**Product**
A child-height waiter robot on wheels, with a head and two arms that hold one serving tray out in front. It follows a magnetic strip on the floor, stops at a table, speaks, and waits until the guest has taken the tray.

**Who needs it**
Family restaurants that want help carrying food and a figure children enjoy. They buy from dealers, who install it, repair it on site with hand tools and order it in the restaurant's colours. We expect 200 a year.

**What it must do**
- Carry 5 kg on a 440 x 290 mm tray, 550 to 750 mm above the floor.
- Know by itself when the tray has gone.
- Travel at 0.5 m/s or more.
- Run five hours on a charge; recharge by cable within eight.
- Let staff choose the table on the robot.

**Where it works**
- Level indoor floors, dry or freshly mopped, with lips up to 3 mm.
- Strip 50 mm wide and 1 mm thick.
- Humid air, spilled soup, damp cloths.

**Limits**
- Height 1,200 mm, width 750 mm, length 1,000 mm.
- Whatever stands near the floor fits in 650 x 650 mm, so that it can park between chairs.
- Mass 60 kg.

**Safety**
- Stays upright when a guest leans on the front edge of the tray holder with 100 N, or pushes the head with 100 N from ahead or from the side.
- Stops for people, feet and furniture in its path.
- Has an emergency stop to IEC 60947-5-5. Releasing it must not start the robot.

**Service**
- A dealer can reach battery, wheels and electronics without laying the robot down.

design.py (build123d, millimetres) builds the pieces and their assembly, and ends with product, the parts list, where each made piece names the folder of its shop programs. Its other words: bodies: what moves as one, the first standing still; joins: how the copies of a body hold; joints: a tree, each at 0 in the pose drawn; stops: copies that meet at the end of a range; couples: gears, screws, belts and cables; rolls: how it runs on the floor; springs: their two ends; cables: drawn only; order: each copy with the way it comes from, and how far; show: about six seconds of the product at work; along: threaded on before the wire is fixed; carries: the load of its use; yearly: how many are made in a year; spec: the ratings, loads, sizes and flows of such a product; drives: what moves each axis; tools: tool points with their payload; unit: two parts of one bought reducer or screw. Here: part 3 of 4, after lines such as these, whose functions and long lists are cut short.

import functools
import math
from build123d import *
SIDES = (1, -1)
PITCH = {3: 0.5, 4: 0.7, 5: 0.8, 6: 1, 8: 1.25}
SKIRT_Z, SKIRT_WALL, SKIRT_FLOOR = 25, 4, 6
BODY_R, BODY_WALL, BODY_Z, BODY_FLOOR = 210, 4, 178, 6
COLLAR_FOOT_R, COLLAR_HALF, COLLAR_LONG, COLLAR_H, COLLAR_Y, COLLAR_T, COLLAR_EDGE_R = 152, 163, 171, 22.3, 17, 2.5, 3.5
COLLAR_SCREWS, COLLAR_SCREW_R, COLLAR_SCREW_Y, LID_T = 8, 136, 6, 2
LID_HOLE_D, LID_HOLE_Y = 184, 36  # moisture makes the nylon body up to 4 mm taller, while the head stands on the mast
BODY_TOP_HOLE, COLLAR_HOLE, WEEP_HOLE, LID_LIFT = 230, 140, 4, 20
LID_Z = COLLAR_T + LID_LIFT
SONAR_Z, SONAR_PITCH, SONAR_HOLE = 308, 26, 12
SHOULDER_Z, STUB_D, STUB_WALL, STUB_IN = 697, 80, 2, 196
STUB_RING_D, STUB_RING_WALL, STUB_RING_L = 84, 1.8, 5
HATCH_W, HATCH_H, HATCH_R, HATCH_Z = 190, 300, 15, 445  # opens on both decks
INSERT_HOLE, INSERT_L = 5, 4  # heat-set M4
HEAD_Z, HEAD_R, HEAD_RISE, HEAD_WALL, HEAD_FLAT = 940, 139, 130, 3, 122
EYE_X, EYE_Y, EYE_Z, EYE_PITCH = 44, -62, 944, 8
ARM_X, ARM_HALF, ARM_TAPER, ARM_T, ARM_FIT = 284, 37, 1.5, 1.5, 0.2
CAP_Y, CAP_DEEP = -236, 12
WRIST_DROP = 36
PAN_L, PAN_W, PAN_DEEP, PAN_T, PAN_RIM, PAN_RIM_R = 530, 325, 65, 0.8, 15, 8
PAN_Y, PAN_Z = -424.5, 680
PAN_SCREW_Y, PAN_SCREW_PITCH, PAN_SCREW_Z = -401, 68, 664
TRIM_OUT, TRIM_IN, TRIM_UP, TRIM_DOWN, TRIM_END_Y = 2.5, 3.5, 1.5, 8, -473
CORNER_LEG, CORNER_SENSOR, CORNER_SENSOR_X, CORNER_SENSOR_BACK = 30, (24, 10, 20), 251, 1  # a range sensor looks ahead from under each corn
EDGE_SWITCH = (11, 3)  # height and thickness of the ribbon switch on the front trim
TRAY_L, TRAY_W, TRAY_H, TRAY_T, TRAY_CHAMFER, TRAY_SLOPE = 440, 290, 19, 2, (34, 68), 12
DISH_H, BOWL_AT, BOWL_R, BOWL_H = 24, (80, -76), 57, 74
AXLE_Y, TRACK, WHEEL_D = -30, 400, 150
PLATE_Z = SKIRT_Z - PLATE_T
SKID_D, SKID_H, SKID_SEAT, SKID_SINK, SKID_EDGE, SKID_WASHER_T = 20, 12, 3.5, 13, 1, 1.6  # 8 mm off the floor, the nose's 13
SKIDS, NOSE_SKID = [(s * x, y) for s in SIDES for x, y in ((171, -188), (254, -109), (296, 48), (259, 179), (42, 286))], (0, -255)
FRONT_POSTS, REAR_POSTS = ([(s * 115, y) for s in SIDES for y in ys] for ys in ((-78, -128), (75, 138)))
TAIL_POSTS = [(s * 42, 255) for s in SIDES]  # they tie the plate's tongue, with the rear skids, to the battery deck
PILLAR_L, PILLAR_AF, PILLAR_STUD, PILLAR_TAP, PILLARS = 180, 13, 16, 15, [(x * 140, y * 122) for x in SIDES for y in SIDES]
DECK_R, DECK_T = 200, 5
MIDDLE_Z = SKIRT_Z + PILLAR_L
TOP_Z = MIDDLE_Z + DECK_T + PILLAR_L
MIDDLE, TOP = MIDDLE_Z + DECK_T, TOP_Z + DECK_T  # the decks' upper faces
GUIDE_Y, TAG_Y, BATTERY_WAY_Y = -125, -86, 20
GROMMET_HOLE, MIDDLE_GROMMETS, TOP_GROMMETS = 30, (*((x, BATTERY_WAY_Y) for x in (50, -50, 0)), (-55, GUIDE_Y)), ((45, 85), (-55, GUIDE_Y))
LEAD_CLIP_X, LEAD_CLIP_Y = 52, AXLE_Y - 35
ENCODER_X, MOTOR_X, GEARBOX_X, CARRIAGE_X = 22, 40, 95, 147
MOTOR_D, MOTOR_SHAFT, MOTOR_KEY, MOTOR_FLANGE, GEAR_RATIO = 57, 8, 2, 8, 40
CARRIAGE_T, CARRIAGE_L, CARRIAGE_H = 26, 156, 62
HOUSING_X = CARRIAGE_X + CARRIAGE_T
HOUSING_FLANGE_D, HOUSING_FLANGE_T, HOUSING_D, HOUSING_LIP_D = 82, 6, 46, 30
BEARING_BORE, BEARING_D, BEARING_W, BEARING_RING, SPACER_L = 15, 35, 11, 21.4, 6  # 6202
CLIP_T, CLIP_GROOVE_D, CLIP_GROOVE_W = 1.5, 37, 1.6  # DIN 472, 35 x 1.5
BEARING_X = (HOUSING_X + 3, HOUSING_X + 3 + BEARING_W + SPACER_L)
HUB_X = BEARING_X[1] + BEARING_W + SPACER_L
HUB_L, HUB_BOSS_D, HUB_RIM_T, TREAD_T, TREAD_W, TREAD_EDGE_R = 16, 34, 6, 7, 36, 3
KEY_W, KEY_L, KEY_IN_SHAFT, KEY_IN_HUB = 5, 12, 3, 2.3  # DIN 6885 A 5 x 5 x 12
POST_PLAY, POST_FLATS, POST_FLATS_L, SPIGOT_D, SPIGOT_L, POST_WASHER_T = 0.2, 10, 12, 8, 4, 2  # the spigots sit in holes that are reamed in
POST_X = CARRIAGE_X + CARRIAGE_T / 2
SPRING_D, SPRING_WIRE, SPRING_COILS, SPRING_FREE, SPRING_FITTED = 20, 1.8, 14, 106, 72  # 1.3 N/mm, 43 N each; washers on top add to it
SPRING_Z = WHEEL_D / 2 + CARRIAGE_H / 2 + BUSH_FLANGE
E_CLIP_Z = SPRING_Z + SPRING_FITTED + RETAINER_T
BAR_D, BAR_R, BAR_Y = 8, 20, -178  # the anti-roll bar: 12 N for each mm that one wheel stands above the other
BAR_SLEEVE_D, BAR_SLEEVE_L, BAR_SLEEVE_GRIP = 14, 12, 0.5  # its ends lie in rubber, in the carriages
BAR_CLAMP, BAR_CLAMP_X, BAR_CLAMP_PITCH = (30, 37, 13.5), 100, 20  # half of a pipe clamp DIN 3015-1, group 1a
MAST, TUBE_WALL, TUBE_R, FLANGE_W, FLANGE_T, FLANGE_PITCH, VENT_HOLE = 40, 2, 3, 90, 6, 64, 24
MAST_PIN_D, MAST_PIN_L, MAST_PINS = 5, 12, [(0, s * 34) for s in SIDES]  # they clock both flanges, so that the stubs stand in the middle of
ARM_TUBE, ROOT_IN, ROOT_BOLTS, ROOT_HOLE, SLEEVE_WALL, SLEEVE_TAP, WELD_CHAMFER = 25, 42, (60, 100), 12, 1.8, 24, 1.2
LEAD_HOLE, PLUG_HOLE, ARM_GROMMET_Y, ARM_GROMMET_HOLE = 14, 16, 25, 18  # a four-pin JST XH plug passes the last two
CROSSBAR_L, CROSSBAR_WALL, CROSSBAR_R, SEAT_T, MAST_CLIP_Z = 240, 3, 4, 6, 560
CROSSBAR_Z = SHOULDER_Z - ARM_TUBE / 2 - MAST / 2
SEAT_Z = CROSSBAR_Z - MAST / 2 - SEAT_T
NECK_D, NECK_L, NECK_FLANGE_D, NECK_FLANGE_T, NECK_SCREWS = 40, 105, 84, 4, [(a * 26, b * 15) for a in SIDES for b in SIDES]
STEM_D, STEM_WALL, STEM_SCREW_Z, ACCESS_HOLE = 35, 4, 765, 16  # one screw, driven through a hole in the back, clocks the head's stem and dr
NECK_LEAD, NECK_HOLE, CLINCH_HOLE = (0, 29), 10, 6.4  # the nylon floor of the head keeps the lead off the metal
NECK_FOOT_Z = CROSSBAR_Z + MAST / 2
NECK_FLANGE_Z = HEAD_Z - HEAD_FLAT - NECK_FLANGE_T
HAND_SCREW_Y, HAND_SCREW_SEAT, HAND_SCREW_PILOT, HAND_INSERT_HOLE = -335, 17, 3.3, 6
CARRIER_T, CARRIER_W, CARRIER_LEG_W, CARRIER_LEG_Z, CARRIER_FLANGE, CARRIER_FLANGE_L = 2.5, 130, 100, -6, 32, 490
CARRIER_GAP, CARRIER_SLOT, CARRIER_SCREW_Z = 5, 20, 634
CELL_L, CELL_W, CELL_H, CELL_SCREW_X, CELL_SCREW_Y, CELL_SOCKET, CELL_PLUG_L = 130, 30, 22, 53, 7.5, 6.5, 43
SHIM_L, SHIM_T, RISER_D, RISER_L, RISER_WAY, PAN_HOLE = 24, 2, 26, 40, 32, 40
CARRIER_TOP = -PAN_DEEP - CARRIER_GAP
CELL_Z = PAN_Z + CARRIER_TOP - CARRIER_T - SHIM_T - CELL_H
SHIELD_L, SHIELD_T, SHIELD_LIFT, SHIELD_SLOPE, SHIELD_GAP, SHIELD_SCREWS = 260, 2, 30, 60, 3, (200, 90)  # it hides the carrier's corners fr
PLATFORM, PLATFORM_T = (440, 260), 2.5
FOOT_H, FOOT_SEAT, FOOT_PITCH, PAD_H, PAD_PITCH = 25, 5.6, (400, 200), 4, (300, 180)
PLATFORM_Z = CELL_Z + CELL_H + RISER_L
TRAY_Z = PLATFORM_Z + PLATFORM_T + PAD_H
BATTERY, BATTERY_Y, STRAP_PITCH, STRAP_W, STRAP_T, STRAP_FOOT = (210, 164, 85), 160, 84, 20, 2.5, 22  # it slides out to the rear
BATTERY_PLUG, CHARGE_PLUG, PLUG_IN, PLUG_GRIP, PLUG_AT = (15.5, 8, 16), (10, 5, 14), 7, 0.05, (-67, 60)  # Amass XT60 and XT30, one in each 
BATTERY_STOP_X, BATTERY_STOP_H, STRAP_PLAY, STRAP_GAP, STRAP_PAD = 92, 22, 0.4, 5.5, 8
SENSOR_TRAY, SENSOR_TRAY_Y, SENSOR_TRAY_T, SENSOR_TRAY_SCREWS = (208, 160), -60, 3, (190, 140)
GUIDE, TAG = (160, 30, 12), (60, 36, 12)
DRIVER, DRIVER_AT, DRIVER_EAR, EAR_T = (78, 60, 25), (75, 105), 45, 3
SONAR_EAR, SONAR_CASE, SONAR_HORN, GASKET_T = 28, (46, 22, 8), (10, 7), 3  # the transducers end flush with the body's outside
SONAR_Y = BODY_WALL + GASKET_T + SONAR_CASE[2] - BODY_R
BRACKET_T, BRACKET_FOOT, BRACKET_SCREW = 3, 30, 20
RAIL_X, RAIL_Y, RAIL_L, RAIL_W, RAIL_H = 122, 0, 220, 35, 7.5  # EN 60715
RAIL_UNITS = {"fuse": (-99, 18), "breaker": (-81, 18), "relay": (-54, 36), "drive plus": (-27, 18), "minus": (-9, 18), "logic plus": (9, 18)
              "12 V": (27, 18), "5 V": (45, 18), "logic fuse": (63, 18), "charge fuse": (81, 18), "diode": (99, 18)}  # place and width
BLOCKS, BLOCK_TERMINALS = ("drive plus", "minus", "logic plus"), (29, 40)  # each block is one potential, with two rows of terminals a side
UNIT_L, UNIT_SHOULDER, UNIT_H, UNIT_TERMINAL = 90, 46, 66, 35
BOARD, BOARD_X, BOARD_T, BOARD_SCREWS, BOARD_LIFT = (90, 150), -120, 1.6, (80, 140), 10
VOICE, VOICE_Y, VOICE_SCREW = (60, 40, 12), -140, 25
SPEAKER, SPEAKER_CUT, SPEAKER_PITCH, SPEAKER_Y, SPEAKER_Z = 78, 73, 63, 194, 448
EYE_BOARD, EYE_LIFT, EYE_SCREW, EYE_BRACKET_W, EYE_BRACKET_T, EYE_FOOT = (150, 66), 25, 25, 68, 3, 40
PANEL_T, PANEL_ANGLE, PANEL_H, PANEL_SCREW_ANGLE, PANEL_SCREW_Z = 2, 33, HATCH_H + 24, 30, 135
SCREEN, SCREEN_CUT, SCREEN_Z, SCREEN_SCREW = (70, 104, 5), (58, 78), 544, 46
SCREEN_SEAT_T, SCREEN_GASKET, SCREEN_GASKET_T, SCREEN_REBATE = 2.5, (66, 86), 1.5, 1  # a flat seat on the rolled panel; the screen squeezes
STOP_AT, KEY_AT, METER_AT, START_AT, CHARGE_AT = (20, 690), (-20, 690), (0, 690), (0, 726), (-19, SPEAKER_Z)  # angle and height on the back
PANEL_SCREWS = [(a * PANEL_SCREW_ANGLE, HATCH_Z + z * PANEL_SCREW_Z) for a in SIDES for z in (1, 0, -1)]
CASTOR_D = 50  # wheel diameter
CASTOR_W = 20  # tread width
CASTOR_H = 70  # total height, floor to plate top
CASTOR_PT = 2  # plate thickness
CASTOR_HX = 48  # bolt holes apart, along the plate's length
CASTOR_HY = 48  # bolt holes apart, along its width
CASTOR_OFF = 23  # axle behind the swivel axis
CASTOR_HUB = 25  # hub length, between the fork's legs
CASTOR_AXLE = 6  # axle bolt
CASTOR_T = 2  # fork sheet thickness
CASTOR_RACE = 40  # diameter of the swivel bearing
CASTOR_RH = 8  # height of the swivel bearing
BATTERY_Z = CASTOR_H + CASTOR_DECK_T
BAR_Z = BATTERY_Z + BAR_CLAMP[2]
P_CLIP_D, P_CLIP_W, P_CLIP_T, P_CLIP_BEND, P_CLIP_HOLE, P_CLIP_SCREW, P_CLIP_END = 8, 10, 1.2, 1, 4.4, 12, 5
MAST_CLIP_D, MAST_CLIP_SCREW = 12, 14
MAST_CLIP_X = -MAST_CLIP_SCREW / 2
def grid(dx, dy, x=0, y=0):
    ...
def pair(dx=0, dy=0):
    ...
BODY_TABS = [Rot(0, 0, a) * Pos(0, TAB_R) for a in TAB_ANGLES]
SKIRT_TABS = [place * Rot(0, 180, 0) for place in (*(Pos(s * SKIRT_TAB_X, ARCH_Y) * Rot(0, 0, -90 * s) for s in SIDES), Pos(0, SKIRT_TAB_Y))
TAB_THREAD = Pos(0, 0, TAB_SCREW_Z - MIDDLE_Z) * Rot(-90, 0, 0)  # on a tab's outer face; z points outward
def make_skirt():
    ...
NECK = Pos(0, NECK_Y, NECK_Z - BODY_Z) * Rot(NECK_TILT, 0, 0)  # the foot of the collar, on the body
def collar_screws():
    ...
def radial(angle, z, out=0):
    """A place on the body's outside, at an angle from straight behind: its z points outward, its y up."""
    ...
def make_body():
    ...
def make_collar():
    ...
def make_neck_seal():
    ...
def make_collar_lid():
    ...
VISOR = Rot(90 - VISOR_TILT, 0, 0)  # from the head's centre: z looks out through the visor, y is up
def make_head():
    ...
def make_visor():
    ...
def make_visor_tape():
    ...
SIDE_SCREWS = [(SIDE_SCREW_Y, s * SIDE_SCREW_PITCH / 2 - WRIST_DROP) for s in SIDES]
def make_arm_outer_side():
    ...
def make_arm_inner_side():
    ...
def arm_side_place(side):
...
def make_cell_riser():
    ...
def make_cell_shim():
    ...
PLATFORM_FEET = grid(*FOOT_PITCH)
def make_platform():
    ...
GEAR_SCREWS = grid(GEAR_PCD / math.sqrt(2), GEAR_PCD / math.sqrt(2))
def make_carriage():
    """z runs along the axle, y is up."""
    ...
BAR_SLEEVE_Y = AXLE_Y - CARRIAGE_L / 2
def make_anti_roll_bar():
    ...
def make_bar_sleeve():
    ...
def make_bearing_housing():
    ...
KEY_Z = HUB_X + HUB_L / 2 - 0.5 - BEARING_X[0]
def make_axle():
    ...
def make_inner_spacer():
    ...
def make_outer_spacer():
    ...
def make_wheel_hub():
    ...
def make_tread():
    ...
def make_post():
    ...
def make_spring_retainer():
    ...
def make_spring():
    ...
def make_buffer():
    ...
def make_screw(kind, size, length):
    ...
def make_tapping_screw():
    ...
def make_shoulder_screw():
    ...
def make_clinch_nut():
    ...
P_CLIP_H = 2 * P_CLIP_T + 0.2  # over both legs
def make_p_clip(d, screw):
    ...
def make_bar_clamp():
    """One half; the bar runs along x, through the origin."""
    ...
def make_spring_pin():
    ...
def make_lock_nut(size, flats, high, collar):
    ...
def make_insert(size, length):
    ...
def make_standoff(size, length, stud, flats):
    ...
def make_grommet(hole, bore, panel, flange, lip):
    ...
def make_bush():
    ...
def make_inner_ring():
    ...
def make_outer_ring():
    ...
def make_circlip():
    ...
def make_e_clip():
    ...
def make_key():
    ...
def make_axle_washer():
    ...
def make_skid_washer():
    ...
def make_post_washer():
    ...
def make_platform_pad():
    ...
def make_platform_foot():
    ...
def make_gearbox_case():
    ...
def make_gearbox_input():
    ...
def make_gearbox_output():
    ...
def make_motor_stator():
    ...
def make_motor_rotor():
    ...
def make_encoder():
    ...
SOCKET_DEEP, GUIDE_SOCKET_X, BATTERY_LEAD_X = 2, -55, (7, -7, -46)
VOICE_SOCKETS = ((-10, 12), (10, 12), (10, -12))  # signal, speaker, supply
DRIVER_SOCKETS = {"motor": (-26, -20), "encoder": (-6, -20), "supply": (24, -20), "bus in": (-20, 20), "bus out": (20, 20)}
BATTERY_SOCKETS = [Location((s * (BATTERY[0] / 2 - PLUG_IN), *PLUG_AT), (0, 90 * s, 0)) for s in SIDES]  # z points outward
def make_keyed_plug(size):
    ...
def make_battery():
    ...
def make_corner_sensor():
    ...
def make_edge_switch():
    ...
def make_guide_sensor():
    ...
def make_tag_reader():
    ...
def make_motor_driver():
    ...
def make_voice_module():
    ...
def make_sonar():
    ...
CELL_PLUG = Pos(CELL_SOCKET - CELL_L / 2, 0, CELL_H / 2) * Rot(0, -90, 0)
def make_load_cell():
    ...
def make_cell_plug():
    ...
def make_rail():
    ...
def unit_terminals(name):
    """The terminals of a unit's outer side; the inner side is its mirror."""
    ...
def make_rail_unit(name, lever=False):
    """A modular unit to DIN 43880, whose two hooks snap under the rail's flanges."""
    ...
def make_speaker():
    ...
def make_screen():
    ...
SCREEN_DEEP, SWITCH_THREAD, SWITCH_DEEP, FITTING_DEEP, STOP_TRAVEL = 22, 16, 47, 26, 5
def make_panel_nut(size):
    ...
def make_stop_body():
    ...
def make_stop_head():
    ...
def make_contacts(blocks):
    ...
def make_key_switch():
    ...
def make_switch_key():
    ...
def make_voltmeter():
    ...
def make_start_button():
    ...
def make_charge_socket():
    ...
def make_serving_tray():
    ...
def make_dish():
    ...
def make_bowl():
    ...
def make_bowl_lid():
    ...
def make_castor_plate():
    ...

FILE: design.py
def make_castor_fork():
    top, axle = -CASTOR_PT - CASTOR_RH, CASTOR_D / 2 - CASTOR_H
    with BuildPart() as fork:
        with BuildSketch(Plane.YZ):  # bent sheet: a crown and two legs
            with Locations((0, top - CASTOR_H)):
                RectangleRounded(CASTOR_HUB + 2 * CASTOR_T, 2 * CASTOR_H, 2.5 * CASTOR_T)
                RectangleRounded(CASTOR_HUB, 2 * CASTOR_H - 2 * CASTOR_T, 1.5 * CASTOR_T, mode=Mode.SUBTRACT)
        extrude(amount=2 * CASTOR_D, both=True)
        with BuildSketch(Plane.XZ):  # outline from the side
            with Locations((-CASTOR_OFF, axle)):
                Circle(1.3 * CASTOR_AXLE)
            with Locations((0, top - CASTOR_RH / 2)):
                Rectangle(CASTOR_RACE, CASTOR_RH)
            make_hull()
        extrude(amount=CASTOR_D, both=True, mode=Mode.INTERSECT)
        with Locations((0, 0, top)):  # lower ball race
            Cone(CASTOR_RACE / 2, 0.46 * CASTOR_RACE, 0.5 * CASTOR_RH, align=(Align.CENTER, Align.CENTER, Align.MIN))
        with Locations((0, 0, top)):
            Cylinder(CASTOR_AXLE / 2 + 1.1, 3 * CASTOR_RH, mode=Mode.SUBTRACT)
        with Locations(Location((-CASTOR_OFF, 0, axle), (90, 0, 0))):
            Cylinder(CASTOR_AXLE / 2, CASTOR_HUB + 2 * CASTOR_T + 1.6 * CASTOR_AXLE)
        for side in (-1, 1):  # bolt head and nut
            with BuildSketch(Plane((-CASTOR_OFF, side * (CASTOR_HUB / 2 + CASTOR_T), axle), (1, 0, 0), (0, side, 0))):
                RegularPolygon(0.8 * CASTOR_AXLE, 6, major_radius=False)
            extrude(amount=0.65 * CASTOR_AXLE)
    return fork.part


def make_castor_wheel():
    with BuildPart() as wheel:
        with Locations(Location((-CASTOR_OFF, 0, CASTOR_D / 2 - CASTOR_H), (90, 0, 0))):
            Cylinder(CASTOR_D / 2, CASTOR_W)
        fillet(wheel.edges().filter_by(GeomType.CIRCLE), 0.16 * CASTOR_W)
        for side in (-1, 1):
            with Locations(Location((-CASTOR_OFF, side * CASTOR_W / 2, CASTOR_D / 2 - CASTOR_H), (90, 0, 0))):
                Cylinder(0.38 * CASTOR_D, 0.06 * CASTOR_W, mode=Mode.SUBTRACT)  # the rim lies in from the tread
                Cylinder(0.33 * CASTOR_D, 0.6 * CASTOR_W, mode=Mode.SUBTRACT)
        with Locations(Location((-CASTOR_OFF, 0, CASTOR_D / 2 - CASTOR_H), (90, 0, 0))):
            Cylinder(0.9 * CASTOR_AXLE + 2, CASTOR_HUB - 0.4)
            Cylinder(CASTOR_AXLE / 2 + 0.1, 2 * CASTOR_HUB, mode=Mode.SUBTRACT)
    return wheel.part


# Places. Pairs are listed left, then right; castors front, then rear.
FLIP, FORWARD = Rot(180, 0, 0), Rot(90, 0, 0)  # z turned to point down, or ahead
COLLAR = Pos(0, 0, BODY_Z) * NECK
HEAD, PAN = Pos(0, 0, HEAD_Z), Pos(0, PAN_Y, PAN_Z)
ARMS = [Pos(s * ARM_X, 0, SHOULDER_Z) for s in SIDES]
HALVES = [Rot(0, 0, 90 - 90 * s) for s in SIDES]
DRIVES = [Pos(0, AXLE_Y, WHEEL_D / 2) * half * Location(Plane.YZ) for half in HALVES]  # z points out along the axle
CASTOR_PLACES = [Pos(x, y, CASTOR_H) * Rot(0, 0, -90) for x, y in CASTORS]
LEAD_CLIP_Z = MIDDLE_Z - LID_LIFT
SONARS = [Pos(0, SONAR_Y, SONAR_Z) * FORWARD * Rot(0, 0, 90), Pos(0, PAN_SCREW_Y - CARRIER_W / 2, PAN_Z + PAN_SONAR_Z) * FORWARD]
SPEAKER_PLACE = Pos(0, SPEAKER_Y, SPEAKER_Z) * Rot(-90, 0, 0)
EYES = Pos(0, EYE_Y + BOARD_T, EYE_Z) * FORWARD
BOARD_Z, PAN_FLOOR, PAN_SIDE = TOP + BOARD_LIFT, PAN_Z - PAN_DEEP, PAN_L / 2 - PAN_RIM
BUSH_Z = WHEEL_D / 2 + CARRIAGE_H / 2
CELL, MAST_CLIP = Pos(-CELL_SCREW_X, PAN_Y, CELL_Z), Pos(MAST_CLIP_X, MAST / 2, MAST_CLIP_Z) * Rot(-90, 0, 0)
INNER_SIDES, OUTER_SIDES = ([arm * arm_side_place(way * s) for arm, s in zip(ARMS, SIDES)] for way in (-1, 1))
TRIM_FRONT = PAN_Y - PAN_W / 2 - TRIM_OUT
CORNER_SENSORS = [Pos(s * CORNER_SENSOR_X, TRIM_FRONT + CORNER_SENSOR_BACK + CORNER_SENSOR[2], PAN_Z - TRIM_DOWN - CORNER_SENSOR[1] / 2) * FORWARD for s in SIDES]
EDGE = Pos(0, TRIM_FRONT, PAN_Z + TRIM_UP - 1 - EDGE_SWITCH[0] / 2) * FORWARD
BATTERY_PLUGS = [Pos(0, BATTERY_Y, BATTERY_Z) * place for place in BATTERY_SOCKETS]
TABS = [*(Pos(0, 0, MIDDLE_Z) * tab for tab in BODY_TABS), *(Pos(0, 0, SKIRT_Z) * tab for tab in SKIRT_TABS)]


def level(points, z, turn=Location()):
    return [Pos(x, y, z) * turn for x, y in points]


def on(places, points, z=0, turn=Location()):
    return [place * p for place in places for p in level(points, z, turn)]


def on_axles(*distances):
    return [drive * Pos(0, 0, x) for drive in DRIVES for x in distances]


def pan_sides(x, height=PAN_SCREW_Z):
    return [Pos(s * x, PAN_Y + y, PAN_Z + z) * Rot(0, -90 * s, 0) for s in SIDES for y, z in pan_screws(height)]


def nut_behind(at, size, wall, out=0):
    """A panel nut bears with its rim on the inside of the curved wall."""
    return radial(*at, out - wall - (size / 2 + 3.5) ** 2 / (2 * (BODY_R - BODY_WALL - 4)) - 5.03)


COVER_SCREWS = [arm * mirrored(place, s) for arm, s in zip(ARMS, SIDES) for place in cover_screws()]
CAP_SCREWS = [side * Pos(*at, s * ARM_T / 2) * Rot(90 - 90 * s, 0, 0) for side, s in zip(OUTER_SIDES, SIDES) for at in SIDE_SCREWS]
SKID_PLACES = level(SKIDS, PLATE_Z, FLIP) + level([NOSE_SKID], SKIRT_Z, FLIP)
MAST_BOLTS, ROOT_BOLT_PLACES = grid(FLANGE_PITCH, FLANGE_PITCH), [(s * x, 0) for s in SIDES for x in ROOT_BOLTS]
SCREWS = {  # what they fasten: head, thread, length, places. Those without a lock nut go in with locking compound.
    "castor": ("Button", 6, 10, on(CASTOR_PLACES, grid(CASTOR_HX, CASTOR_HY), -CASTOR_PT, FLIP)),
    "castor deck": ("Button", 6, 12, level(FRONT_POSTS + REAR_POSTS + TAIL_POSTS, PLATE_Z, FLIP)),
    "skid": ("Button", 6, 10, on(SKID_PLACES, [(0, 0)], SKID_SEAT + SKID_WASHER_T)),
    "bar clamp": ("Cap", 6, 35, level(BAR_CLAMP_HOLES, BAR_Z + BAR_CLAMP[2])),
    "battery": ("Cap", 5, 10, level(BATTERY_HOLES, BATTERY_Z + STRAP_T)),
    "sensor": ("Button", 4, 8, level(sensor_screws(), PLATE_Z - SENSOR_TRAY_T, FLIP)),
    "sensor tray": ("Button", 4, 8, level(SENSOR_TRAY_HOLES, PLATE_Z - SENSOR_TRAY_T, FLIP)),
    "gearbox": ("Cap", 5, 40, on(DRIVES, GEAR_SCREWS, HOUSING_X + HOUSING_FLANGE_T)),
    "motor": ("Cap", 4, 16, on(DRIVES, GEAR_SCREWS, GEARBOX_X - MOTOR_FLANGE, FLIP)),
    "axle": ("Button", 6, 16, on_axles(HUB_X + HUB_L + 1.5)),
    "post foot": ("Button", 5, 12, level(POSTS, PLATE_Z - POST_WASHER_T, FLIP)),
    "post top": ("Button", 5, 12, level(POSTS, MIDDLE + POST_WASHER_T)),
    "pillar": ("Button", 8, 16, level(PILLARS, PLATE_Z, FLIP)),
    "tab": ("Button", 5, 12, level(tab_screws(BODY_TABS), MIDDLE)),
    "skirt tab": ("Button", 5, 12, level(tab_screws(SKIRT_TABS), PLATE_Z, FLIP)),
    "driver": ("Button", 4, 8, level(DRIVER_HOLES, MIDDLE + EAR_T)),
    "pan sonar": ("Button", 3, 12, on(SONARS[1:], pair(SONAR_EAR), EAR_T)),
    "lead clip": ("Button", 4, 8, level(LEAD_CLIP_HOLES, LEAD_CLIP_Z - P_CLIP_H, FLIP)),
    "rail": ("Button", 4, 8, level(RAIL_HOLES, TOP + 1)),
    "board": ("Button", 3, 6, level(BOARD_HOLES, BOARD_Z + BOARD_T)),
    "voice": ("Button", 3, 8, level(VOICE_HOLES, TOP + EAR_T)),
    "speaker bracket": ("Button", 4, 8, level(SPEAKER_BRACKET_HOLES, TOP + BRACKET_T)),
    "speaker": ("Button", 3, 6, on([SPEAKER_PLACE], grid(SPEAKER_PITCH, SPEAKER_PITCH), 0.8)),
    "mast foot": ("Cap", 8, 25, level(MAST_BOLTS, TOP + FLANGE_T)),
    "mast top": ("Cap", 8, 25, level(MAST_BOLTS, SEAT_Z + SEAT_T)),
    "root": ("Cap", 8, 45, level(ROOT_BOLT_PLACES, SHOULDER_Z + ARM_TUBE / 2)),
    "cover": ("Button", 3, 8, COVER_SCREWS + CAP_SCREWS),
    "cell": ("Button", 6, 16, on([PAN], cell_screws(CELL_FIXED_X), CARRIER_TOP)),
    "riser": ("Button", 6, 55, on([Pos(0, PAN_Y)], cell_screws(0), PLATFORM_Z + PLATFORM_T)),
    "shield": ("Button", 3, 6, on([PAN], SHIELD_HOLES, SHIELD_Z, FLIP)),
    "platform": ("Button", 5, 10, on([Pos(0, PAN_Y)], PLATFORM_FEET, PLATFORM_Z - FOOT_SEAT, FLIP)),
    "carrier": ("Button", 5, 10, pan_sides(PAN_SIDE + PAN_T, CARRIER_SCREW_Z)),
    "pan": ("Button", 5, 10, pan_sides(PAN_SIDE)),
    "lid": ("Button", 4, 8, on([COLLAR], collar_screws(), LID_Z + LID_T)),
    "neck": ("Button", 5, 14, level(NECK_SCREWS, NECK_FLANGE_Z, FLIP)),
    "stem": ("Button", 6, 10, [Pos(0, NECK_D / 2, STEM_SCREW_Z) * Rot(-90, 0, 0)]),
    "eyes": ("Button", 3, 6, on([EYES], pair(0, EYE_SCREW), BOARD_T)),
    "screen": ("Button", 3, 16, on([radial(0, SCREEN_Z)], pair(0, SCREEN_SCREW), PANEL_T + SCREEN_SEAT_T + SCREEN[2])),
    "panel": ("Button", 4, 8, [radial(*at, PANEL_T) for at in PANEL_SCREWS]),
}
NUTS = [*level(PILLARS, TOP), *level(MAST_BOLTS, TOP_Z, FLIP), *level(MAST_BOLTS, SEAT_Z - FLANGE_T, FLIP)]
SMALL_NUTS = [*on(SONARS[1:], pair(SONAR_EAR), -CARRIER_T, FLIP), *on([radial(0, SCREEN_Z)], pair(0, SCREEN_SCREW), -0.02, FLIP)]
HAND_INSERTS = [place for z in (PAN_SCREW_Z, CARRIER_SCREW_Z) for place in pan_sides(PAN_SIDE + PAN_T + CARRIER_T, z)]
INSERTS = [*on([COLLAR], collar_screws()), *(radial(*at) for at in PANEL_SCREWS)]


def placed(piece, places):
    return [place * piece for place in places]


def screws(*size):
    return placed(make_screw(*size), [place for *given, places in SCREWS.values() if tuple(given) == size for place in places])


if __name__ == "__main__":
    assembly = Compound(children=[
        Pos(0, 0, SKIRT_Z) * make_skirt(),  # Skirt-1
        Pos(0, 0, BODY_Z) * make_body(),  # Body-1
        COLLAR * make_collar(),  # Collar-1
        COLLAR * Pos(0, 0, LID_Z) * make_collar_lid(),  # Collar lid-1
        COLLAR * Pos(0, LID_HOLE_Y, COLLAR_T) * make_neck_seal(),  # Neck seal-1
        HEAD * make_head(),  # Head-1
        HEAD * VISOR * make_visor(),  # Visor-1
        HEAD * VISOR * make_visor_tape(),  # Visor tape-1
        Pos(0, BODY_R, HATCH_Z) * make_back_panel(),  # Back panel-1
        ARMS[0] * make_left_arm_top(),  # Left arm top-1
        ARMS[1] * make_right_arm_top(),  # Right arm top-1
        ARMS[0] * make_left_arm_belly(),  # Left arm belly-1
        ARMS[1] * make_right_arm_belly(),  # Right arm belly-1
        *placed(make_arm_outer_side(), OUTER_SIDES),  # Arm outer side
        *placed(make_arm_inner_side(), INNER_SIDES),  # Arm inner side
        *placed(make_shoulder_stub(), [arm * Rot(0, 90 - 90 * s, 0) * Pos(-ARM_HALF, 0, 0) for arm, s in zip(ARMS, SIDES)]),  # Shoulder stub
        *placed(make_shoulder_ring(), [side * Pos(0, 0, -s * (ARM_T + STUB_RING_L) / 2 - STUB_RING_L / 2) for side, s in zip(INNER_SIDES, SIDES)]),  # Shoulder ring
        *placed(make_arm_cap(), on(ARMS, [(0, CAP_Y)], -WRIST_DROP, FORWARD)),  # Arm cap
        *placed(make_cover_lug(), on(COVER_SCREWS + CAP_SCREWS, [(0, 0)], -ARM_T)),  # Cover lug
        *placed(make_arm_tube(), ARMS),  # Arm tube
        *placed(make_arm_root(), on(HALVES, [(ROOT_IN, 0)], SHOULDER_Z)),  # Arm root
        ARMS[0] * Pos(0, CAP_Y, -WRIST_DROP) * make_left_hand(),  # Left hand-1
        ARMS[1] * Pos(0, CAP_Y, -WRIST_DROP) * make_right_hand(),  # Right hand-1
        PAN * make_pan(),  # Pan-1
        Pos(0, PAN_Y, PAN_FLOOR + PAN_T) * make_grommet(PAN_HOLE, RISER_WAY, PAN_T, 48, 2.2),  # Pan grommet-1
        PAN * make_carrier(),  # Carrier-1
        PAN * make_sonar_shield(),  # Sonar shield-1
        *placed(make_standoff(3, SHIELD_LIFT, 6, 5.5), on([PAN], SHIELD_HOLES, CARRIER_TOP - CARRIER_T, FLIP)),  # Shield standoff
        PAN * Pos(0, -PAN_W / 2) * Rot(0, 0, -90) * FORWARD * make_front_trim(),  # Front trim-1
        *placed(make_side_trim(), [Pos(s * PAN_L / 2, TRIM_END_Y - SIDE_TRIM_L / 2, PAN_Z) * half * FORWARD for half, s in zip(HALVES, SIDES)]),  # Side trim
        *placed(make_corner_guard(), [PAN * Pos(s * PAN_L / 2, -PAN_W / 2) * Rot(0, 0, 45 * s - 135) for s in SIDES]),  # Corner guard
        *placed(make_corner_sensor(), CORNER_SENSORS),  # Corner sensor
        EDGE * make_edge_switch(),  # Edge switch-1
        CELL * Pos(-CELL_SCREW_X, 0, CELL_H) * make_cell_shim(),  # Cell shim-1
        CELL * make_load_cell(),  # Load cell-1
        CELL * CELL_PLUG * make_cell_plug(),  # Cell plug-1
        CELL * Pos(CELL_SCREW_X, 0, CELL_H) * make_cell_riser(),  # Cell riser-1
        Pos(0, PAN_Y, PLATFORM_Z) * make_platform(),  # Platform-1
        *placed(make_platform_foot(), on([Pos(0, PAN_Y)], PLATFORM_FEET, PLATFORM_Z)),  # Platform foot
        *placed(make_platform_pad(), level(grid(*PAD_PITCH, y=PAN_Y), TRAY_Z - PAD_H, FLIP)),  # Platform pad
        Pos(0, PAN_Y, TRAY_Z) * make_serving_tray(),  # Serving tray-1
        Pos(0, PAN_Y, TRAY_Z + TRAY_T) * make_dish(),  # Dish-1
        Pos(BOWL_AT[0], PAN_Y + BOWL_AT[1], TRAY_Z + TRAY_T) * make_bowl(),  # Bowl-1
        Pos(BOWL_AT[0], PAN_Y + BOWL_AT[1], TRAY_Z + TRAY_T + BOWL_H) * make_bowl_lid(),  # Bowl lid-1
        Pos(0, 0, PLATE_Z) * make_bottom_plate(),  # Bottom plate-1
        *placed(make_skid(), SKID_PLACES),  # Skid
        *placed(make_skid_washer(), on(SKID_PLACES, [(0, 0)], SKID_SEAT)),  # Skid washer
        Pos(0, 0, MIDDLE_Z) * make_middle_deck(),  # Middle deck-1
        Pos(0, 0, TOP_Z) * make_top_deck(),  # Top deck-1
        *placed(make_pillar(), level(PILLARS, SKIRT_Z) + level(PILLARS, MIDDLE)),  # Pillar
        *placed(make_body_tab(), TABS),  # Body tab
        Pos(0, 0, TOP + FLANGE_T) * make_mast(),  # Mast-1
        *placed(make_mast_flange(), [Pos(0, 0, TOP), Pos(0, 0, SEAT_Z - FLANGE_T)]),  # Mast flange
        Pos(0, 0, SEAT_Z) * make_crossbar_seat(),  # Crossbar seat-1
        *placed(make_spring_pin(), level(MAST_PINS, TOP + FLANGE_T) + level(MAST_PINS, SEAT_Z + SEAT_T)),  # Spring pin
        Pos(0, 0, CROSSBAR_Z) * make_crossbar(),  # Crossbar-1
        *placed(make_crossbar_sleeve(), level(ROOT_BOLT_PLACES, CROSSBAR_Z - MAST / 2)),  # Crossbar sleeve
        *placed(make_root_sleeve(), level(ROOT_BOLT_PLACES, SHOULDER_Z - ARM_TUBE / 2)),  # Root sleeve
        Pos(0, 0, NECK_FOOT_Z) * make_neck_tube(),  # Neck tube-1
        Pos(0, STEM_Y, NECK_FOOT_Z) * make_neck_stem(),  # Neck stem-1
        Pos(0, 0, NECK_FLANGE_Z) * make_neck_flange(),  # Neck flange-1
        Pos(0, 0, CASTOR_H) * make_castor_deck(),  # Castor deck-1
        Pos(0, 0, CASTOR_H) * make_battery_deck(),  # Battery deck-1
        *placed(make_castor_plate(), CASTOR_PLACES),  # Castor plate
        *placed(make_castor_fork(), CASTOR_PLACES),  # Castor fork
        *placed(make_castor_wheel(), CASTOR_PLACES),  # Castor wheel
        *placed(make_post(), level(POSTS, SKIRT_Z)),  # Post
        *placed(make_post_washer(), level(POSTS, PLATE_Z, FLIP) + level(POSTS, MIDDLE)),  # Post washer
        *placed(make_buffer(), level(POSTS, SKIRT_Z)),  # Buffer
        *placed(make_spring(), level(POSTS, SPRING_Z)),  # Spring
        *placed(make_spring_retainer(), level(POSTS, SPRING_Z + SPRING_FITTED)),  # Spring retainer
        *placed(make_e_clip(), level(POSTS, E_CLIP_Z)),  # E-clip
        *placed(make_bush(), level(POSTS, BUSH_Z) + level(POSTS, BUSH_Z - CARRIAGE_H, FLIP)),  # Bush
        *placed(make_carriage(), on_axles(CARRIAGE_X)),  # Carriage
        Pos(0, BAR_Y, BAR_Z) * make_anti_roll_bar(),  # Anti-roll bar-1
        *placed(make_bar_sleeve(), level([(s * POST_X, BAR_SLEEVE_Y + BAR_SLEEVE_L) for s in SIDES], BAR_Z, FORWARD)),  # Bar sleeve
        *placed(make_bar_clamp(), [Pos(s * BAR_CLAMP_X, BAR_Y, BAR_Z) * turn for turn in (FLIP, Location()) for s in SIDES]),  # Bar clamp
        *placed(make_gearbox_case(), on_axles(GEARBOX_X)),  # Gearbox case
        *placed(make_gearbox_input(), on_axles(GEARBOX_X)),  # Gearbox input
        *placed(make_gearbox_output(), on_axles(GEARBOX_X)),  # Gearbox output
        *placed(make_motor_stator(), on_axles(MOTOR_X)),  # Motor stator
        *placed(make_motor_rotor(), on_axles(MOTOR_X)),  # Motor rotor
        *placed(make_encoder(), on_axles(ENCODER_X)),  # Encoder
        *placed(make_bearing_housing(), on_axles(HOUSING_X)),  # Bearing housing
        *placed(make_outer_ring(), on_axles(*BEARING_X)),  # Bearing outer ring
        *placed(make_inner_ring(), on_axles(*BEARING_X)),  # Bearing inner ring
        *placed(make_outer_spacer(), on_axles(BEARING_X[0] + BEARING_W)),  # Outer spacer
        *placed(make_inner_spacer(), on_axles(*(x + BEARING_W for x in BEARING_X))),  # Inner spacer
        *placed(make_circlip(), on_axles(BEARING_X[0] - CLIP_T)),  # Circlip
        *placed(make_axle(), on_axles(BEARING_X[0])),  # Axle
        *placed(make_key(), on(DRIVES, [(BEARING_BORE / 2 - KEY_IN_SHAFT, 0)], BEARING_X[0] + KEY_Z, Rot(0, 90, 0))),  # Parallel key
        *placed(make_wheel_hub(), on_axles(HUB_X)),  # Wheel hub
        *placed(make_tread(), on_axles(HUB_X)),  # Tread
        *placed(make_axle_washer(), on_axles(HUB_X + HUB_L)),  # Axle washer
        Pos(0, BATTERY_Y, BATTERY_Z) * make_battery(),  # Battery-1
        BATTERY_PLUGS[0] * make_keyed_plug(BATTERY_PLUG),  # Battery plug-1
        BATTERY_PLUGS[1] * make_keyed_plug(CHARGE_PLUG),  # Charge plug-1
        *placed(make_battery_strap(), on([Pos(0, BATTERY_Y)], pair(0, STRAP_PITCH / 2), BATTERY_Z)),  # Battery strap
        *placed(make_battery_pad(), on([Pos(0, BATTERY_Y)], pair(0, STRAP_PITCH / 2), BATTERY_Z + BATTERY[2] + STRAP_GAP - STRAP_PAD)),  # Battery pad
        *placed(make_battery_stop(), [Pos(x, BATTERY_Y + end * BATTERY[1] / 2, BATTERY_Z) * HALVES[end < 0] for x, end in BATTERY_STOPS]),  # Battery stop
        Pos(0, SENSOR_TRAY_Y, PLATE_Z - SENSOR_TRAY_T) * make_sensor_tray(),  # Sensor tray-1
        Pos(0, GUIDE_Y, PLATE_Z) * make_guide_sensor(),  # Guide sensor-1
        Pos(0, TAG_Y, PLATE_Z) * make_tag_reader(),  # Tag reader-1
        *placed(make_motor_driver(), level([(s * DRIVER_AT[0], DRIVER_AT[1]) for s in SIDES], MIDDLE)),  # Motor driver
        SONARS[0] * Pos(0, 0, SONAR_CASE[2]) * make_sonar_gasket(),  # Sonar gasket-1
        *placed(make_sonar(), SONARS),  # Ultrasonic sensor
        Pos(RAIL_X, RAIL_Y, TOP) * make_rail(),  # Mounting rail-1
        Pos(RAIL_X, RAIL_UNITS["fuse"][0], TOP) * make_rail_unit("fuse"),  # Fuse-1
        Pos(RAIL_X, RAIL_UNITS["breaker"][0], TOP) * make_rail_unit("breaker", lever=True),  # Circuit breaker-1
        Pos(RAIL_X, RAIL_UNITS["relay"][0], TOP) * make_rail_unit("relay"),  # Relay-1

        *placed(make_rail_unit("minus"), level([(RAIL_X, RAIL_UNITS[name][0]) for name in BLOCKS], TOP)),  # Terminal block
        Pos(RAIL_X, RAIL_UNITS["12 V"][0], TOP) * make_rail_unit("12 V"),  # Converter 12 V-1
        Pos(RAIL_X, RAIL_UNITS["5 V"][0], TOP) * make_rail_unit("5 V"),  # Converter 5 V-1
        Pos(RAIL_X, RAIL_UNITS["logic fuse"][0], TOP) * make_rail_unit("logic fuse"),  # Logic fuse-1
        Pos(RAIL_X, RAIL_UNITS["charge fuse"][0], TOP) * make_rail_unit("charge fuse"),  # Charge fuse-1
        Pos(RAIL_X, RAIL_UNITS["diode"][0], TOP) * make_rail_unit("diode"),  # Charge diode-1
        Pos(BOARD_X, 0, BOARD_Z) * make_main_board(),  # Main board-1
        Pos(0, VOICE_Y, TOP) * make_voice_module(),  # Voice module-1
        Pos(0, SPEAKER_Y, TOP) * Rot(0, 0, 180) * make_speaker_bracket(),  # Speaker bracket-1
        SPEAKER_PLACE * make_speaker(),  # Speaker-1
        Pos(0, EYE_BRACKET_Y, HEAD_FLOOR) * make_eye_bracket(),  # Eye bracket-1
        EYES * make_eye_board(),  # Eye board-1
        radial(0, SCREEN_Z) * make_screen_seat(),  # Screen seat-1
        radial(0, SCREEN_Z, PANEL_T + SCREEN_SEAT_T - SCREEN_REBATE) * make_screen_gasket(),  # Screen gasket-1
        radial(0, SCREEN_Z, PANEL_T + SCREEN_SEAT_T) * make_screen(),  # Touch screen-1
        radial(*CHARGE_AT, PANEL_T) * make_charge_socket(),  # Charge socket-1
        radial(*STOP_AT) * make_stop_body(),  # Stop button body-1
        radial(*STOP_AT) * make_stop_head(),  # Stop button head-1
        radial(*STOP_AT) * make_contacts(2),  # Stop contacts-1
        radial(*KEY_AT) * make_key_switch(),  # Key switch-1
        radial(*KEY_AT) * make_switch_key(),  # Switch key-1
        radial(*KEY_AT) * make_contacts(1),  # Key contacts-1
        radial(*METER_AT) * make_voltmeter(),  # Voltmeter-1
        radial(*START_AT) * make_start_button(),  # Start button-1
        *placed(make_panel_nut(22), [*(nut_behind(at, 22, BODY_WALL) for at in (STOP_AT, KEY_AT, METER_AT)), nut_behind(CHARGE_AT, 22, 0)]),  # Panel nut M22
        nut_behind(START_AT, 16, BODY_WALL) * make_panel_nut(16),  # Panel nut M16-1
        *placed(make_grommet(GROMMET_HOLE, 24, DECK_T, 34, 3.5), level(MIDDLE_GROMMETS, MIDDLE) + level(TOP_GROMMETS, TOP)),  # Deck grommet
        EYES * Pos(0, 0, -EYE_LIFT) * make_grommet(LEAD_HOLE, 9, EYE_BRACKET_T, 17.5, 3.5),  # Lead grommet-1
        *placed(make_grommet(ARM_GROMMET_HOLE, 14, ARM_T, 23, 2), on(INNER_SIDES, [(ARM_GROMMET_Y, 0)], ARM_T / 2)),  # Arm grommet
        radial(0, STEM_SCREW_Z) * make_grommet(ACCESS_HOLE, 0, BODY_WALL, 20, 2),  # Access plug-1
        *placed(make_standoff(4, LID_LIFT, 8, 7), on([COLLAR], collar_screws(), COLLAR_T) + level(LEAD_CLIP_HOLES, MIDDLE_Z, FLIP)),  # Standoff M4
        *placed(make_p_clip(P_CLIP_D, P_CLIP_SCREW), on(HALVES[:1], [(LEAD_CLIP_X, LEAD_CLIP_Y)], LEAD_CLIP_Z, FLIP) + on(HALVES[1:], [(LEAD_CLIP_X, -LEAD_CLIP_Y)], LEAD_CLIP_Z, FLIP)),  # Lead clip
        MAST_CLIP * make_p_clip(MAST_CLIP_D, MAST_CLIP_SCREW),  # Mast clip-1
        *placed(make_standoff(6, CASTOR_H - SKIRT_Z, 10, 10), level([*FRONT_POSTS, *REAR_POSTS, NOSE_SKID, *TAIL_POSTS], CASTOR_H, FLIP)),  # Castor standoff
        *placed(make_standoff(3, BOARD_LIFT, 6, 5.5), level(BOARD_HOLES, TOP)),  # Board standoff
        *placed(make_standoff(3, EYE_LIFT, 6, 5.5), on([EYES], pair(0, EYE_SCREW), -EYE_LIFT)),  # Eye standoff
        *placed(make_insert(4, INSERT_L), INSERTS),  # Insert M4
        *placed(make_insert(5, 8), HAND_INSERTS),  # Insert M5
        *placed(make_clinch_nut(), level(NECK_SCREWS, HEAD_FLOOR + EYE_BRACKET_T) + on([Pos(0, PAN_Y)], PLATFORM_FEET, PLATFORM_Z + PLATFORM_T)),  # Clinch nut M5
        *placed(make_lock_nut(8, 13, 6.8, 2.4), NUTS),  # Lock nut M8
        *placed(make_lock_nut(3, 5.5, 2.4, 1.6), SMALL_NUTS),  # Lock nut M3
        *placed(make_tapping_screw(), on(ARMS, [(0, HAND_SCREW_Y)], -WRIST_DROP - HAND_SCREW_SEAT, FLIP) + on([MAST_CLIP], [(MAST_CLIP_SCREW, 0)], P_CLIP_H)),  # Tapping screw
        *placed(make_shoulder_screw(), [tab * TAB_THREAD for tab in TABS]),  # Shoulder screw
        *screws("Cap", 4, 16),  # Cap screw M4x16
        *screws("Cap", 5, 10),  # Cap screw M5x10
        *screws("Cap", 5, 40),  # Cap screw M5x40
        *screws("Cap", 6, 35),  # Cap screw M6x35
        *screws("Cap", 8, 25),  # Cap screw M8x25
        *screws("Cap", 8, 45),  # Cap screw M8x45
        *screws("Button", 3, 6),  # Button screw M3x6
        *screws("Button", 3, 8),  # Button screw M3x8
        *screws("Button", 3, 12),  # Button screw M3x12
        *screws("Button", 3, 16),  # Button screw M3x16
        *screws("Button", 4, 8),  # Button screw M4x8
        *screws("Button", 5, 10),  # Button screw M5x10
        *screws("Button", 5, 12),  # Button screw M5x12
        *screws("Button", 5, 14),  # Button screw M5x14
        *screws("Button", 6, 10),  # Button screw M6x10
        *screws("Button", 6, 12),  # Button screw M6x12
        *screws("Button", 6, 16),  # Button screw M6x16
        *screws("Button", 6, 55),  # Button screw M6x55
        *screws("Button", 8, 16),  # Button screw M8x16
    ])


def cable(d, finish, *corners, then=None):
    """A cable through corners that are rounded to 3.4 diameters; it may end on a body that moves."""
    corners = [Vector(p) for p in corners]
    ways = [(b - a).normalized() for a, b in zip(corners, corners[1:])]
    points = [(corners[0], ways[0])]
    for corner, before, after in zip(corners[1:], ways, ways[1:]):
        reach = 3.4 * d * math.tan(math.radians(before.get_angle(after) / 2))
        points += [(corner - before * reach, before), (corner + after * reach, after)]
    points.append((corners[-1], ways[-1]))
    bodies = ["frame"] * (len(points) - 3) + [then or "frame"] * 3
    return {"d": d, "finish": f"{finish} rubber", "through": [[body, [round(v, 2) for v in p], [round(v, 3) for v in way]] for body, (p, way) in zip(bodies, points)]}


def rise(end, z):
    """A cable's end in an upright socket, and the corner above it."""
    return [end, (end[0], end[1], z)]


def hop(a, z, b, *between):
    return [*rise(a, z), *((x, y, z) for x, y in between), *rise(b, z)[::-1]]


def terminal(unit, side, number):
    x, y = unit_terminals(unit)[number]
    return RAIL_X + side * x, RAIL_UNITS[unit][0] + y, TOP + UNIT_SHOULDER - SOCKET_DEEP


def socket(name, shift=0):
    x, y = board_socket(name)
    return BOARD_X + x, y + shift, BOARD_Z + BOARD_T


def driver(side, name, shift=0):
    x, y = DRIVER_SOCKETS[name]
    return side * DRIVER_AT[0] + x + shift, DRIVER_AT[1] + y, MIDDLE + DRIVER[2] - SOCKET_DEEP


def voice(number):
    x, y = VOICE_SOCKETS[number]
    return x, VOICE_Y + y, TOP + VOICE[2] - SOCKET_DEEP


def through(grommet, dx, dy, *heights):
    return [(grommet[0] + dx, grommet[1] + dy, z) for z in heights]


def from_battery(number, way):
    """Plus, minus or the charging lead: from its plug round the pack's front corner, and up through the deck."""
    plug, size, pole = ((0, BATTERY_PLUG, -3.6), (0, BATTERY_PLUG, 3.6), (1, CHARGE_PLUG, 0))[number]
    x, y, z = (BATTERY_PLUGS[plug] * Pos(pole, 0, size[2])).position
    out = x + SIDES[plug] * 18
    return [(x, y, z), (out, y, z), (out, y - 38, z), (BATTERY_LEAD_X[number], way, z), (BATTERY_LEAD_X[number], way, 300 + 8 * number)]


def behind(at, depth, x=0):
    return [(radial(*at, -d) * Pos(x, 0, 0)).position for d in (depth + 32, depth)]


def to_back(start, z, at, depth, x=0):
    corner, end = behind(at, depth, x)
    return [*rise(start, z), (corner.X, corner.Y - 15, z + 30), corner, end]


def up_the_mast(name, z, angle):
    """From the board through the clip behind the mast, where six leads lie side by side."""
    x, y, _ = Vector(MAST_CLIP_X, MAST / 2 + P_CLIP_T + MAST_CLIP_D / 2) + Vector(0, 4).rotate(Axis.Z, angle)
    return [*rise(socket(name), z), (x - 30, y + 8, z + 12), (x, y, z + 20), (x, y, MAST_CLIP_Z + 20)]


def along_arm(s, lift):
    """Beside the arm's root, through the stub and the grommet in the arm's inner side, into the tube's open rear end, and on into the hand."""
    z = SHOULDER_Z + lift
    return [(s * 55, 58, SEAT_Z - 12 + 2 * lift), (s * 130, ARM_GROMMET_Y, z), (s * ARM_X, ARM_GROMMET_Y, z), *((s * ARM_X, a, z + b) for a, b in arm_tube_corners()[1:3]), (s * ARM_X, PAN_SCREW_Y, z - WRIST_DROP)]


def to_carrier(s):
    return [*along_arm(s, -2), (s * 256, PAN_SCREW_Y, PAN_FLOOR + 10), (s * 228, PAN_SCREW_Y, PAN_FLOOR - 18)]


def under_rim(s, lift, x, run):
    """Out of the hand by the rim's slot, and ahead under the rim, where it is bonded in with the trim."""
    return [*along_arm(s, lift), *((s * x, y, PAN_Z - 2.6) for y in (PAN_SCREW_Y - run, PAN_Y - 105))]


def to_corner(s, name, z, angle):
    end = CORNER_SENSORS[SIDES.index(s)].position + Vector(s * 8, 0)
    return cable(2.5, "black", *up_the_mast(name, z, angle), *under_rim(s, 1.7, abs(end.X), 24), end + Vector(0, 14), end)


def to_drive(s, name, d, dx, dy, x, radius, z):
    """Through the deck and a clip, from which a loop hangs down to the sprung motor."""
    grommet, body = MIDDLE_GROMMETS[SIDES.index(s)], f"{SIDE_NAMES[s]} carriage"
    loop, clip_x, clip_z = AXLE_Y - radius - 40, s * (LEAD_CLIP_X + math.copysign(P_CLIP_D - d, dx) / 2), LEAD_CLIP_Z - P_CLIP_T - P_CLIP_D / 2
    return cable(d, "black", *rise(driver(s, name), z), *through(grommet, s * dx, dy, z), (clip_x, grommet[1] + dy, clip_z), (clip_x, LEAD_CLIP_Y - 35, clip_z),
                 (s * x, loop - 12, 110), (s * x, loop, WHEEL_D / 2), (s * x, AXLE_Y - radius, WHEEL_D / 2), then=body)


def to_panel(start, z, at, depth, x=0):
    """With a loop, so that the back panel comes off before it is unplugged."""
    corner, end = behind(at, depth - PANEL_T, x)
    return [*rise(start, z), (corner.X, corner.Y, z), corner, end]


SIDE_NAMES, INNER, OUTER = {1: "left", -1: "right"}, -1, 1
POWER_WAY, SIGNAL_WAY = TOP_GROMMETS
CELL_LEAD, SONAR_LEADS = CELL * CELL_PLUG * Pos(0, 0, CELL_PLUG_L), [(sonar * Pos(0, 0, SOCKET_DEEP)).position for sonar in SONARS]
EDGE_LEAD = (EDGE * Pos(6 - FRONT_TRIM_L / 2, 0.9 - EDGE_SWITCH[0] / 2)).position


def to_driver(s, block, number, colour, way, z, low, shift):
    return cable(3, colour, *rise(terminal(block, INNER, number), z), *through(POWER_WAY, *way, z, low + 45), *rise(driver(s, "supply", shift), low)[::-1])


POWER_CABLES = [
    cable(4, "red", *from_battery(0, BATTERY_WAY_Y), (75, 95, 335), *through(POWER_WAY, 0, 8, 360, 496), *rise(terminal("fuse", INNER, 1), 496)[::-1]),
    cable(4, "black", *from_battery(1, BATTERY_WAY_Y), *through(POWER_WAY, -8, -3, 345, 472), *rise(terminal("minus", INNER, 3), 472)[::-1]),
    cable(3.5, "red", *hop(terminal("fuse", OUTER, 1), 462, terminal("breaker", OUTER, 0))),
    cable(3.5, "red", *hop(terminal("breaker", INNER, 0), 462, terminal("relay", INNER, 1))),
    cable(3.5, "red", *hop(terminal("relay", OUTER, 1), 462, terminal("drive plus", OUTER, 2))),
    to_driver(1, "drive plus", 3, "red", (-7, 5), 486, 260, -3), to_driver(-1, "drive plus", 2, "red", (-1, 0), 479, 260, 3),
    to_driver(1, "minus", 0, "black", (5, -6), 466, 272, 3), to_driver(-1, "minus", 2, "black", (-2, -8), 460, 272, -3),
    cable(3.5, "red", *hop(terminal("breaker", INNER, 1), 490, terminal("logic fuse", INNER, 1), (112, -70), (112, 45))),
    cable(2.5, "red", *to_back(terminal("logic fuse", OUTER, 1), 548, KEY_AT, SWITCH_DEEP, -3)),
    cable(2.5, "red", *to_back(terminal("logic plus", INNER, 0), 542, KEY_AT, SWITCH_DEEP, 3)),
    cable(2, "red", *to_back(terminal("logic plus", OUTER, 1), 540, METER_AT, FITTING_DEEP, 4)),
    cable(2, "black", *to_back(terminal("minus", OUTER, 0), 534, METER_AT, FITTING_DEEP, -4)),
    cable(2, "red", *hop(terminal("logic plus", OUTER, 2), 454, terminal("12 V", OUTER, 0))),
    cable(2, "black", *hop(terminal("minus", OUTER, 2), 460, terminal("12 V", OUTER, 1))),
    cable(2, "red", *hop(terminal("logic plus", OUTER, 0), 478, terminal("5 V", OUTER, 0))),
    cable(2, "black", *hop(terminal("minus", OUTER, 3), 472, terminal("5 V", OUTER, 1), (174, 15))),
    cable(2, "red", *hop(terminal("logic plus", INNER, 1), 513, socket("battery", 1), (0, 46), (-45, 46))),
    cable(2, "black", *hop(terminal("minus", INNER, 1), 509, socket("battery", -1), (0, 42), (-45, 42))),
    cable(3.5, "grey", *hop(terminal("12 V", INNER, 1), 520, socket("12 V"))),
    cable(3, "grey", *hop(terminal("5 V", INNER, 1), 528, voice(2), (50, 0))),
    cable(3, "grey", *to_panel(terminal("5 V", INNER, 0), 569, (0, SCREEN_Z), SCREEN_DEEP - SCREEN_SEAT_T, -10)),
    cable(5, "grey", *from_battery(2, BATTERY_WAY_Y + 6), (75, 40, 330), *through(POWER_WAY, 7, 3, 360, 458), *rise(terminal("charge fuse", INNER, 0), 458)[::-1]),
    cable(5, "grey", *hop(terminal("charge fuse", OUTER, 1), 476, terminal("diode", INNER, 0))),
    cable(5, "grey", *to_panel(terminal("diode", OUTER, 0), 510, CHARGE_AT, FITTING_DEEP, -4)),
    *(to_drive(s, "motor", 5, 5, 0, MOTOR_X + 25, MOTOR_D / 2, 266) for s in SIDES),
]
SIGNAL_CABLES = [
    *(to_drive(s, "encoder", 3, -4, -5, ENCODER_X + 9, 20, 256) for s in SIDES),
    cable(3, "black", *hop((GUIDE_SOCKET_X, GUIDE_Y, PLATE_Z + GUIDE[2] - SOCKET_DEEP), 428, socket("guide"))),
    cable(3, "black", *rise((0, TAG_Y - 8, PLATE_Z + TAG[2] - SOCKET_DEEP), 60), *through(SIGNAL_WAY, 6, 0, 150, 436), *rise(socket("tag"), 436)[::-1]),
    cable(3, "black", SONAR_LEADS[0], (0, SONAR_Y + 15, SONAR_Z), (0, SONAR_Y + 15, 444), *rise(socket("front sonar"), 444)[::-1]),
    cable(3, "black", *rise(socket("drives"), 452), *through(SIGNAL_WAY, -6, 0, 452, 330), *rise(driver(-1, "bus in"), 290)[::-1]),
    cable(3, "black", *hop(driver(-1, "bus out"), 258, driver(1, "bus in"))),
    cable(3, "black", *hop(socket("voice"), 460, voice(0))),
    cable(3, "black", *rise(voice(1), 455), (32, -60, 455), (32, 50, 455), (0, 110, SPEAKER_Z), (0, SPEAKER_Y - 34, SPEAKER_Z)),
    cable(3, "black", *to_panel(socket("screen"), 592, (0, SCREEN_Z), SCREEN_DEEP - SCREEN_SEAT_T, 10)),
    cable(3, "black", *to_panel(socket("charge"), 500, CHARGE_AT, FITTING_DEEP, 4)),
    cable(3.5, "black", *to_back(socket("start"), 560, START_AT, FITTING_DEEP)),
    cable(3.5, "black", *to_back(socket("stop"), 580, STOP_AT, SWITCH_DEEP)),
    cable(4, "black", *hop(socket("coil"), 484, terminal("relay", INNER, 0), (-120, 20), (-105, -45), (40, -45))),
    cable(3, "black", *up_the_mast("eyes", 494, 0), (MAST_CLIP_X, 58, SEAT_Z - 12), (-22, 45, STEM_SCREW_Z), (*NECK_LEAD, NECK_FLANGE_Z - 16), (*NECK_LEAD, EYE_Z), (0, EYE_Y + BOARD_T, EYE_Z)),
    cable(3.5, "black", *up_the_mast("load cell", 518, 60), *to_carrier(-1), (CELL_LEAD * Pos(0, 0, 20)).position, CELL_LEAD.position),
    cable(3, "black", *up_the_mast("pan sonar", 468, 300), *to_carrier(1), (50, PAN_SCREW_Y - 48, SONAR_LEADS[1].Z), (0, PAN_SCREW_Y - 48, SONAR_LEADS[1].Z), SONAR_LEADS[1]),
    to_corner(1, "left corner", 458, 240), to_corner(-1, "right corner", 502, 120),
    cable(3, "black", *up_the_mast("edge", 488, 180), *under_rim(-1, 5.2, 256, 10), EDGE_LEAD + Vector(-20, 37), EDGE_LEAD + Vector(0, 23), EDGE_LEAD),
]


SILVER, BLACK, DARK_RED = "#b4b9c2 paint", "black paint", "#7a0c28 paint"
STEEL, SHEET, STAINLESS, ALLOY, SHEET_ALLOY, NYLON = "mild steel S235", "steel DC01", "stainless steel 304", "aluminium 6061-T6", "aluminium 5052-H32", "PA6"
FREE_CUTTING, SHAFT_STEEL, ACETAL, PLASTIC, FILAMENT, RUBBER, FOAM, URETHANE = "free-cutting steel 11SMnPb30", "steel C45", "acetal (POM)", "ABS", "PETG", "rubber EPDM", "foam", "TPU"
MADE = {
    (NYLON, DARK_RED): ["Skirt"],
    (NYLON, SILVER): ["Body", "Head"],
    (PLASTIC, SILVER): ["Collar"],
    (FILAMENT, SILVER): ["Left hand", "Right hand"],
    ("acrylic", "#960018 clear"): ["Visor"],
    ("PA12", "black plastic"): ["Corner guard", "Screen seat"],
    (PLASTIC, "black plastic"): ["Sensor tray"],
    (SHEET_ALLOY, SILVER): ["Collar lid", "Back panel"],
    (SHEET, SILVER): ["Left arm top", "Right arm top", "Left arm belly", "Right arm belly", "Arm outer side", "Arm inner side", "Arm cap"],
    (STEEL, SILVER): ["Shoulder stub", "Shoulder ring", "Cover lug", "Arm tube", "Arm root", "Root sleeve"],
    (STAINLESS, "stainless steel"): ["Cell shim"],
    (RUBBER, "black rubber"): ["Front trim", "Side trim", "Buffer", "Bar sleeve"],
    (FOAM, "black foam"): ["Battery pad", "Sonar gasket", "Screen gasket"],
    (FOAM, "grey foam"): ["Neck seal"],
    (URETHANE, "#d8641e plastic"): ["Tread"],
    (STEEL, BLACK): ["Bottom plate", "Battery deck", "Crossbar", "Crossbar sleeve", "Crossbar seat", "Neck tube", "Neck stem", "Neck flange"],
    (STEEL, "zinc steel"): ["Body tab"],
    (SHEET, "zinc steel"): ["Battery strap", "Battery stop", "Speaker bracket"],
    (SHEET_ALLOY, BLACK): ["Eye bracket"],
    (SHEET_ALLOY, "aluminium"): ["Middle deck", "Top deck", "Platform", "Carrier", "Sonar shield"],
    (ALLOY, "aluminium"): ["Castor deck", "Mast", "Mast flange", "Carriage", "Bearing housing", "Wheel hub", "Cell riser"],
    (FREE_CUTTING, "zinc steel"): ["Pillar"],
    (FREE_CUTTING, "blackened steel"): ["Inner spacer", "Outer spacer"],
    (SHAFT_STEEL, "blackened steel"): ["Axle"],
    (SHAFT_STEEL, "zinc steel"): ["Anti-roll bar"],
    (STAINLESS, "stainless"): ["Post"],
    (ACETAL, "white plastic"): ["Spring retainer"],
    (ACETAL, "black plastic"): ["Skid"],
    ("spring steel", "zinc steel"): ["Spring"],
    ("FR4", "green plastic"): ["Main board"],
    ("FR4", "black plastic"): ["Eye board"],
}
CASTOR = "swivel castor, top plate 60 x 60, 50 x 20 rubber, 40 kg"
MOTOR = "brushless servo motor 57 mm, 24 V 60 W 3000 rpm, with Hall sensors and 500-line encoder"
GEARBOX = f"planetary gearbox 60 mm, {GEAR_RATIO}:1, 15 N m, sealed"
STOP = "latching emergency stop push button, IEC 60947-5-5, 22 mm, two break contacts 10 A"
KEY_SWITCH = "on-off key switch for a 22 mm hole, one make contact 10 A"


def thread(male, size, start, end, x=0, y=0, pitch=None):
    return {"male": male, "d": size, "pitch": pitch or PITCH[size], "from": [x, y, start], "to": [x, y, end]}


def bought(name, material, finish, grams, *threads, **more):
    return {"bought": name, "material": material, "finish": finish, "grams": grams, **({"threads": list(threads)} if threads else {}), **more}


def standoff(size, length, stud, flats, grams, metal="brass"):
    return bought(f"{metal} standoff M{size} x {length:g} with a stud of {stud}, spanner {flats}", metal, metal, grams, thread(True, size, -1, -stud), thread(False, size, length, length - stud))


def screw_name(kind, size, length):
    return f"{kind} screw M{size}x{length}"


PIECES = {name: {"folder": name.lower().replace(" ", "_").replace("-", "_"), "material": material, "finish": finish} for (material, finish), names in MADE.items() for name in names}
PIECES["Head"]["inside"] = "black plastic"
PIECES["Pillar"]["threads"] = [thread(True, 8, PILLAR_L + 2.5, PILLAR_L + PILLAR_STUD), thread(False, 8, 0, PILLAR_TAP)]
PIECES |= {screw_name(kind, size, length): {"bought": f"{'ISO4762' if kind == 'Cap' else 'ISO7380'} M{size}x{length}", "finish": "zinc steel"} for kind, size, length, _ in SCREWS.values()}
PIECES |= {
    "Tapping screw": bought("pan-head tapping screw ISO 7049 ST4.2 x 9.5, form F (flat end)", "case-hardened steel", "zinc steel", 1.6, thread(True, 4.2, 0, -9.5, pitch=-1.4)),
    "Clinch nut M5": {"bought": "CLINCH M5"},
    "Skid washer": {"bought": "ISO7089 M6"},
    "Lock nut M3": {"bought": "ISO10511 M3"},
    "Lock nut M8": {"bought": "ISO7040 M8"},
    "Insert M4": {"bought": "INSERT M4x4"},
